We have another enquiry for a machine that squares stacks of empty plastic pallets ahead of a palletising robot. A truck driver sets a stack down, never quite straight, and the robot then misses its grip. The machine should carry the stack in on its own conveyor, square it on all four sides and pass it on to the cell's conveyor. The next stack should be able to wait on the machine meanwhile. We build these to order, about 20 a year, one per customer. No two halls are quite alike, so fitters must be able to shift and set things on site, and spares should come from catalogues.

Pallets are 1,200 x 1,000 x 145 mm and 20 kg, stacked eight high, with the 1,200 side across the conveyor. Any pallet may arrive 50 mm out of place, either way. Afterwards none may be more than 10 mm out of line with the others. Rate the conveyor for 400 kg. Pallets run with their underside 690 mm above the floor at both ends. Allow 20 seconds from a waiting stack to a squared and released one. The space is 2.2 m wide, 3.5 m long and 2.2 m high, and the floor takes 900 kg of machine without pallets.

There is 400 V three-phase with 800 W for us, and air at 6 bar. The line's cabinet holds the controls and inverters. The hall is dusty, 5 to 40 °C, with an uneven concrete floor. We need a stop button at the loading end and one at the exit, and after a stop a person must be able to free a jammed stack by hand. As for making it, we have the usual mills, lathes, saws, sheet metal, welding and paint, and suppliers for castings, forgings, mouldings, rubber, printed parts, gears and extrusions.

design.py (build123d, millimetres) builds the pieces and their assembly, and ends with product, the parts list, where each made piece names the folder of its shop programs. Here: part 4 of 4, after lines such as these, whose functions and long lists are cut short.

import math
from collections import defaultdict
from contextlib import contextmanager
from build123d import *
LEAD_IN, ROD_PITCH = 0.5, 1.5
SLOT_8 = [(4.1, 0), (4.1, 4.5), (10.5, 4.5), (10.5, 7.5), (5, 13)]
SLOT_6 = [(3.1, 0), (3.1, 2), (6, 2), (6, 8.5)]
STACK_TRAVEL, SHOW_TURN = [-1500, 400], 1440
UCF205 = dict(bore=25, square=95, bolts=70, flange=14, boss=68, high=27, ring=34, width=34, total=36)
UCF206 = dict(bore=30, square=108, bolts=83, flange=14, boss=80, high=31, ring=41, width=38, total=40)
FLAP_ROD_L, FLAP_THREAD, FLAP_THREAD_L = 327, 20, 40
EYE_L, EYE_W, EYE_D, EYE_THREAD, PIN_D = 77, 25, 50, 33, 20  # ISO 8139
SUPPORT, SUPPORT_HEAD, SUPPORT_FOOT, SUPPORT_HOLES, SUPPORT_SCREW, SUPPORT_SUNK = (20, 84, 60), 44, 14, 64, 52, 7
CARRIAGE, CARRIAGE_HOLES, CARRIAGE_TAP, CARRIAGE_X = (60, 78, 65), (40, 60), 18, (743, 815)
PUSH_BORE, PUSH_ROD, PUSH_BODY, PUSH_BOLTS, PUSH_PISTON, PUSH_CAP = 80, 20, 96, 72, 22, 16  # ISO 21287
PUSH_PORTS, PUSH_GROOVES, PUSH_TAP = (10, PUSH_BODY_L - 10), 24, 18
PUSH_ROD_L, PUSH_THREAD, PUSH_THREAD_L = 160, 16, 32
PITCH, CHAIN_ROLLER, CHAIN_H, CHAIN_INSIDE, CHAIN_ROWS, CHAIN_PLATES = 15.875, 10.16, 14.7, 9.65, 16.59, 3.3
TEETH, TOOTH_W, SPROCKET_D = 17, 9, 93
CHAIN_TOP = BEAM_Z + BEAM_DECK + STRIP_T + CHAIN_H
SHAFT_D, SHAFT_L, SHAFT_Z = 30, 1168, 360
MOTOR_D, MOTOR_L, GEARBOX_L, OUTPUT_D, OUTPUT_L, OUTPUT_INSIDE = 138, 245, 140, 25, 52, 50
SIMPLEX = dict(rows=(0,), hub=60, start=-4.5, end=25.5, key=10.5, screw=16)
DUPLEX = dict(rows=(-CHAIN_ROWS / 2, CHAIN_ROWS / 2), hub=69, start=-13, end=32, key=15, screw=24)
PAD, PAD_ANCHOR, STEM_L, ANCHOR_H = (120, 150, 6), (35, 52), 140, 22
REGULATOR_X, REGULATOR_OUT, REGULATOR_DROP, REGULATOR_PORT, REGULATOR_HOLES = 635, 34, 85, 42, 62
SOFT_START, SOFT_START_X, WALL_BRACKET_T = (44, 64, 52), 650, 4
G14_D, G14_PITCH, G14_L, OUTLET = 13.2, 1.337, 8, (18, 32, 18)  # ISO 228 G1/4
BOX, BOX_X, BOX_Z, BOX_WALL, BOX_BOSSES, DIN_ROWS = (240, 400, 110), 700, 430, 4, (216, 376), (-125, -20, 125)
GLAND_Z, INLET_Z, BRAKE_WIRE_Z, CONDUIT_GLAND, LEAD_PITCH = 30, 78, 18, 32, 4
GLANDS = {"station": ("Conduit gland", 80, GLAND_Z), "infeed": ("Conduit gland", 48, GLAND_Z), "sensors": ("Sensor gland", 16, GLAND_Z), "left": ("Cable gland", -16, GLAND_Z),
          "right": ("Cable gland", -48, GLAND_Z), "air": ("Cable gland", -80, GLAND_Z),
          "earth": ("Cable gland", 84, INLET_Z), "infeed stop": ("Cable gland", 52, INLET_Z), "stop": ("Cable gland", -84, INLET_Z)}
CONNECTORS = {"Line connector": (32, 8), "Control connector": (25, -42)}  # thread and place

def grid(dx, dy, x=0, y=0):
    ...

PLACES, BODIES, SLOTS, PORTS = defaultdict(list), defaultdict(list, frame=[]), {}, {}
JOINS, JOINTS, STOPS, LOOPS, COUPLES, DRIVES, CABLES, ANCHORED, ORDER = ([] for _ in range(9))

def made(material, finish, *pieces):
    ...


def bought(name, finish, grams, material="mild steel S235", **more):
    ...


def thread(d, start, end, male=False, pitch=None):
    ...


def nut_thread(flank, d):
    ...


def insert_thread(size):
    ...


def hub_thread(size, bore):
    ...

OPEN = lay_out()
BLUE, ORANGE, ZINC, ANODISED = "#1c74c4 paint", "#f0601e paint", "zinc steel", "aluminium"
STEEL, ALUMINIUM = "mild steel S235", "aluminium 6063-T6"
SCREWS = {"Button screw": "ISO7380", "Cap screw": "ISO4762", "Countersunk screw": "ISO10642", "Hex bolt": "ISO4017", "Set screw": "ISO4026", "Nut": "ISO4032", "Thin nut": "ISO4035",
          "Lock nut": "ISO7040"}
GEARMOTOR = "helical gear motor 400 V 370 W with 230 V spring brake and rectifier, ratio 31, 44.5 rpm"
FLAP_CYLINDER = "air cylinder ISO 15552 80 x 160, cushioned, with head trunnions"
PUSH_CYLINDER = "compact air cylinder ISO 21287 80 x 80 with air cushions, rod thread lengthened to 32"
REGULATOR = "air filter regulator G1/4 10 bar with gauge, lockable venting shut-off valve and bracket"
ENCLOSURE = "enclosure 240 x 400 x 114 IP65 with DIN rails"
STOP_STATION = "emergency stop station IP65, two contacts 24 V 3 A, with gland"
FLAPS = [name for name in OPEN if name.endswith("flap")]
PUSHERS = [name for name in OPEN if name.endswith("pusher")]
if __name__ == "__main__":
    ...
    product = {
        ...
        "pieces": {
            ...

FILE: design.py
            **made(STEEL, BLUE, "Corner plate", "Foot bracket", "Bearing plate", "Pusher bracket", "Pusher bridge", "Bridge rib", "Cylinder base", "Cylinder plate", "Valve plate",
                   "Flap sheet", "Pivot tube", "Pivot pin", "Flap arm", "Flap lug", "Cross angle", "Cross flat", "Cradle cheek", "Cradle shelf", "Jack lug",
                   "Leg", "Stand tie", "Leg head", "Leg sole", "Guide beam", "Guide leg", "Guide cap", "Guide stay", "Wedge body", "Wedge face", "Stop pad"),
            **made(STEEL, ORANGE, "Drive housing", "Housing lid", "Motor chain lid", "Drip tray"),
            **made("steel DC01", ORANGE, "End cover", "Cover side"),
            **made(STEEL, ZINC, "Guide channel", "Channel end", "Idler cheek", "Covered cheek", "Clamp plate", "Sensor plate", "Sensor bracket", "Tension block", "Wrap stud", "Roller tube"),
            **made("free-cutting steel 11SMnPb30", ZINC, "Roller cap", "Roller pin", "Eye spacer", "Idler axle", "Axle spacer", "Float bush"),
            **made("steel C45", "blackened steel", "Trunnion block", "End idler", "Wrap idler"),
            **made("steel C45", "steel", "Drive shaft"),
            **made("steel C45", ZINC, "Clevis pin"),
            **made("TPU", "#3f6b52 plastic", "Roller sleeve"),
            **made("HDPE", "black plastic", "Infeed strip", "Station strip", "Short return rail", "Long return rail"),
            **made("aluminium 5052-H32", ANODISED, "Thrust block"),
            **made("PC", "clear", "Guard"),
            **made("aluminium 5052-H32", "#142c5c paint", "Nameplate"),
            **{piece: {"bought": f"{standard} {piece.split()[-1]}", "finish": ZINC} for piece in PLACES for kind, standard in SCREWS.items() if piece.startswith(kind)},
            "Button screw M8x35": {"bought": "ISO7380 M8x35", "finish": "blackened steel"},
            "Rail screw": {"bought": "TAPPING 4.2x13", "finish": ZINC},
            "Washer M16": {"bought": "ISO7089 M16", "finish": ZINC},
            "Rod nut M16": {"bought": "ISO4035 M16x1.5"},
            "Rod nut M20": {"bought": "ISO4035 M20x1.5"},
            "Clip": {"bought": "DIN6799 12"},
            "Cradle shim": bought("slotted shim pack 30 x 30 for M8, leaves of 0.2 and 0.5", "steel", 11, "stainless steel 304"),
            "Cable gland": {"bought": "GLAND M16"},
            "Sensor gland": bought("cable gland M16 with a seal for four 3 mm leads", "grey plastic", 9, "PA6", threads=[thread(16, (0, 0, 0), (0, 0, -8), True, 1.5)]),
            "Conduit gland": bought("conduit gland M16 for 21 mm corrugated conduit", "black plastic", 16, "PA6", threads=[thread(16, (0, 0, 0), (0, 0, -8), True, 1.5)]),
            "Roller bearing outer ring": {"bought": "BEARING 6002"},
            "Roller bearing inner ring": {"bought": "BEARING 6002"},
            "Idler bearing outer ring": bought("double-row ball bearing 3202-2RS", "steel", 48, "bearing steel 100Cr6"),
            "Idler bearing inner ring": bought("double-row ball bearing 3202-2RS", "steel", 20, "bearing steel 100Cr6"),
            "Thick washer": bought("thick washer DIN 7349 8.4", ZINC, 9),
            "Conical seat": bought("conical seat DIN 6319 D 28, case-hardened", "blackened steel", 54, "case-hardening steel 16MnCr5"),
            "Guard washer": bought("large washer ISO 7093 6.4", ZINC, 3),
            "Sealing washer": bought("bonded sealing washer M8 with EPDM gasket", ZINC, 2),
            "Key": bought("parallel key DIN 6885 A 8 x 7 x 28", "steel", 12, "steel C45"),
            "Slot nut M8": bought("T-slot nut, slot 8, M8", ZINC, 17, threads=nut_thread(SLOT_8, 8)),
            "Slot nut M6": bought("T-slot nut, slot 8, M6", ZINC, 19, threads=nut_thread(SLOT_8, 6)),
            "Beam nut M6": bought("T-slot nut, slot 6, M6", ZINC, 8, threads=nut_thread(SLOT_6, 6)),
            "Floor anchor": bought("wedge anchor M10 x 90 for concrete", ZINC, 14, threads=[thread(10, (0, 0, 0), (0, 0, ANCHOR_H), True)]),
            "Gusset": bought("die-cast profile gusset 60 x 60, slot 8", ANODISED, 100, "aluminium A380"),
            "Levelling foot": bought("levelling foot M20 x 140 with anchor plate", ZINC, 1220, threads=[thread(20, (0, 0, PAD[2] + 16), (0, 0, STEM_L), True)]),
            "Flap bearing housing": bought("flange bearing UCF205", "#20283c paint", 690, "cast iron"),
            "Flap bearing insert": bought("flange bearing UCF205", "steel", 110, "bearing steel 100Cr6", threads=insert_thread(UCF205)),
            "Shaft bearing housing": bought("flange bearing UCF206", "#39415c paint", 920, "cast iron"),
            "Shaft bearing insert": bought("flange bearing UCF206", "steel", 180, "bearing steel 100Cr6", threads=insert_thread(UCF206)),
            "Guide shaft": bought("hardened and ground linear shaft 25 h6 x 258", "chrome", 995, "hardened shaft steel"),
            "Shaft support": bought("slit shaft support 25", ANODISED, 125, ALUMINIUM, threads=[thread(6, (0, -1, SUPPORT_SCREW), (0, -SUPPORT_HEAD / 2, SUPPORT_SCREW))]),

            "Carriage": bought("self-aligning linear ball bushing 25 in pillow block, sealed, 3900 N", ANODISED, 600, ALUMINIUM,
                               threads=[thread(8, (*p, CARRIAGE[2]), (*p, CARRIAGE[2] - CARRIAGE_TAP)) for p in grid(*CARRIAGE_HOLES)]),
            "Flap cylinder": bought(FLAP_CYLINDER, "#33353a paint", 2950, ALUMINIUM),
            "Trunnion bush": bought("wrapped bush ISO 3547 20 x 23 x 20, PTFE lined", "steel", 15),
            "Flap piston rod": bought(FLAP_CYLINDER, "chrome", 1430, "steel C45", threads=[thread(FLAP_THREAD, (0, 0, FLAP_ROD_L - FLAP_THREAD_L), (0, 0, FLAP_ROD_L), True, ROD_PITCH)]),
            "Rod eye": bought("rod eye ISO 8139 M20 x 1.5", ZINC, 420, threads=[thread(FLAP_THREAD, (-EYE_L, 0, 0), (EYE_THREAD - EYE_L, 0, 0), pitch=ROD_PITCH)]),
            "Pusher cylinder": bought(PUSH_CYLINDER, ANODISED, 1550, ALUMINIUM, threads=[thread(10, (*p, 0), (*p, PUSH_TAP)) for p in grid(PUSH_BOLTS, PUSH_BOLTS)]),
            "Pusher piston rod": bought(PUSH_CYLINDER, "chrome", 610, "steel C45", threads=[thread(PUSH_THREAD, (0, 0, PUSH_ROD_L - PUSH_THREAD_L), (0, 0, PUSH_ROD_L), True, ROD_PITCH)]),
            "Gearmotor": bought(GEARMOTOR, "#6d777c paint", 12500, "aluminium A380"),
            "Gearmotor output": bought(GEARMOTOR, "steel", 400, "steel C45"),
            "Motor sprocket": bought("sprocket 10B-1, 17 hardened teeth, bore 25 keyed", "blackened steel", 740, "steel C45", threads=hub_thread(SIMPLEX, OUTPUT_D)),
            "Shaft sprocket": bought("sprocket 10B-1, 17 hardened teeth, bore 30 keyed", "blackened steel", 690, "steel C45", threads=hub_thread(SIMPLEX, SHAFT_D)),
            "Strand sprocket": bought("sprocket 10B-2, 17 hardened teeth, bore 30 keyed", "blackened steel", 1350, "steel C45", threads=hub_thread(DUPLEX, SHAFT_D)),
            "Motor chain": bought("roller chain 10B-1, 32 links", "blackened steel", 480, "steel C45"),
            # The strips' grooves leave no room for a spring clip.
            "Infeed chain": bought("roller chain 10B-2 with straight plates, 218 links, closed by a riveted outer link", "blackened steel", 6600, "steel C45"),
            "Station chain": bought("roller chain 10B-2 with straight plates, 236 links, closed by a riveted outer link", "blackened steel", 7100, "steel C45"),
            "Reed switch": bought("cylinder position sensor 24 V for T-slot, with clamp screw", "black plastic", 2, "PA6"),
            "Photo sensor": bought("diffuse photoelectric sensor 24 V", "#9fb5a6 plastic", 20, "ABS"),
            "Valve terminal": bought("valve terminal 24 V 6 W, three 5/2 double-solenoid valves with flow controls, eight inputs", "#c9cbc8 paint", 1300, "aluminium A380"),
            "Filter regulator": bought(REGULATOR, "#dcdcd8 paint", 520, "aluminium A380"),
            "Soft start valve": bought("soft-start and dump valve G1/4, solenoid 24 V 2 W, with silencer and bracket", "#dcdcd8 paint", 420, "aluminium A380", threads=[
                thread(G14_D, *[(x - REGULATOR_PORT, 0, SOFT_START[2] / 2) for x in (0, G14_L + 3)], pitch=G14_PITCH)]),
            "Twin outlet": bought("swivel elbow G1/4 with seal and two push-in outlets 8 mm", "black plastic", 35, "brass CW617N",
                                  threads=[thread(G14_D, (0, 0, 0), (0, 0, -G14_L), True, G14_PITCH)]),
            "Regulator knob": bought(REGULATOR, "black plastic", 40, "acetal (POM)"),
            "Terminal box": bought(ENCLOSURE, "#c9cbc8 plastic", 1530, "PC V0", threads=[
                *[thread(6, (*p, BOX[2]), (*p, BOX[2] - 16)) for p in grid(*BOX_BOSSES)],
                *[thread(d, (x, -BOX[1] / 2, z), (x, BOX_WALL - BOX[1] / 2, z), pitch=1.5)
                  for d, x, z in [(d, x, INLET_Z) for d, x in CONNECTORS.values()] + [(16, x, z) for _, x, z in GLANDS.values()]]]),
            "Box lid": bought(ENCLOSURE, "#c9cbc8 plastic", 460, "PC V0"),
            "Terminal row": bought("DIN rail terminal blocks 500 V 24 A, 36 two-tier ways with earth", "grey plastic", 330, "PA6 V0"),
            "Remote IO module": bought("fieldbus I/O module 24 V 3 W for DIN rail", "dark grey plastic", 260, "PC V0"),
            "Safety relay": bought("two-channel safety relay 24 V 2 W with three contacts, for DIN rail", "yellow plastic", 180, "PC V0"),
            "Motor protector": bought("motor-protective circuit breaker 400 V, 1 to 1.6 A, lockable, for DIN rail", "grey plastic", 290, "PA6 V0"),
            "Circuit breaker": bought("miniature circuit breaker 24 V DC 2 A for DIN rail", "grey plastic", 120, "PA6 V0"),
            "Brake breaker": bought("miniature circuit breaker 230 V 1 A for DIN rail", "grey plastic", 120, "PA6 V0"),
            "Brake contactor": bought("contactor 230 V 6 A, coil 24 V 2 W, for DIN rail", "grey plastic", 130, "PA6 V0"),
            "Earth lug": bought("earth ring terminal M6 with toothed washer", ZINC, 6, "copper"),
            "Stop station": bought(STOP_STATION, "yellow plastic", 150, "PC V0"),
            "Stop button": bought(STOP_STATION, "red plastic", 35, "PA6"),
            "Line connector": bought("keyed power socket M32, 8 poles and earth, 400 V 10 A", ZINC, 140, "zinc", threads=[thread(32, (0, 0, 0), (0, 0, -14), True, 1.5)]),
            "Control connector": bought("keyed signal socket M25, 19 poles, 24 V 3 A", ZINC, 90, "zinc", threads=[thread(25, (0, 0, 0), (0, 0, -14), True, 1.5)]),
            "Blue pallet": bought("plastic pallet 1200 x 1000", "#0f62c0 plastic", 20000, "HDPE", prop=True),
            "Pale pallet": bought("plastic pallet 1200 x 1000", "#6f96bd plastic", 20000, "HDPE", prop=True),
        },
        "bodies": BODIES,
        "joins": JOINS,
        "joints": JOINTS,
        "stops": STOPS,
        "loops": LOOPS,
        "couples": COUPLES,
        "drives": DRIVES,
        "tools": [{"on": "Blue pallet-1", "at": (0, 0, CHAIN_TOP), "payload_kg": 400}],
        # The line's cabinet, with main switch, fuses, two inverters and the 24 V supply, feeds two connectors; from there all passes the terminal row.
        # Line connector: 2 x 3 motor phases, 230 V live and neutral, earth. Control connector: 24 V (2), fieldbus (3), safe torque off (4), gate (4), reset (2).
        # 400 V three-phase from each inverter, 1.1 A (2 A peak): through a motor protector and a 7 x 1 cable in conduit to its gear motor (3 phases, earth, 2 brake cores).
        # 230 V from ahead of the inverters, 2 x 0.15 A: through the 1 A brake breaker and a brake contactor to the rectifier in each motor's terminal box.
        # An output of the I/O module closes that contactor while its inverter runs, so the brake is open at any speed and shut at every stop.
        # 24 V, through the 2 A breaker: the I/O module, the safety relay, both contactor coils, the soft-start valve, and a bus cable to each valve terminal; 1.5 A in all.
        # Each valve terminal drives six solenoids and reads six cylinder switches, the left one the two on the infeed.
        # Earth: a 6 mm2 wire from the terminal row to a lug on the portal and on each conveyor.
        # Either stop button, in series with the gate of the cell's fence, opens both channels of the safety relay. Two of its contacts cut the inverters' torque;
        # the third drops the brake contactors and the soft-start valve, which vents every cylinder, so that it can be pushed back by hand.
        # The 5/2 valves keep their place. After a reset the pressure rises slowly, each cylinder creeps back to its end, and its next stroke has air to throttle.
        # Air, 6 bar: down a slot of the right front post to the filter regulator and the soft-start valve, then 8 mm tube to both valve terminals and twelve cylinder ports.
        "cables": CABLES,
        "order": ORDER,
        "show": [
            {"move": OPEN, "seconds": 1.2},
            {"move": {"station motor": -SHOW_TURN, "infeed motor": -SHOW_TURN, "stack": -SHOW_TURN / 360 * TEETH * PITCH}, "seconds": 2},
            {"move": {"station motor": 0, "infeed motor": 0, "stack": 0}, "seconds": 2},
            {"move": dict.fromkeys(PUSHERS, 0), "seconds": 0.9},
            {"move": dict.fromkeys(FLAPS, 0), "seconds": 1.2},
        ],
        "carries": [{"on": ["Station strip-1", "Station strip-2"], "newtons": 4000}],
        "stands": False,
        "mounted": ANCHORED,  # anchored to the floor
        "spec": {"grams": 660000, "volts": 400, "watts": 800},
    }
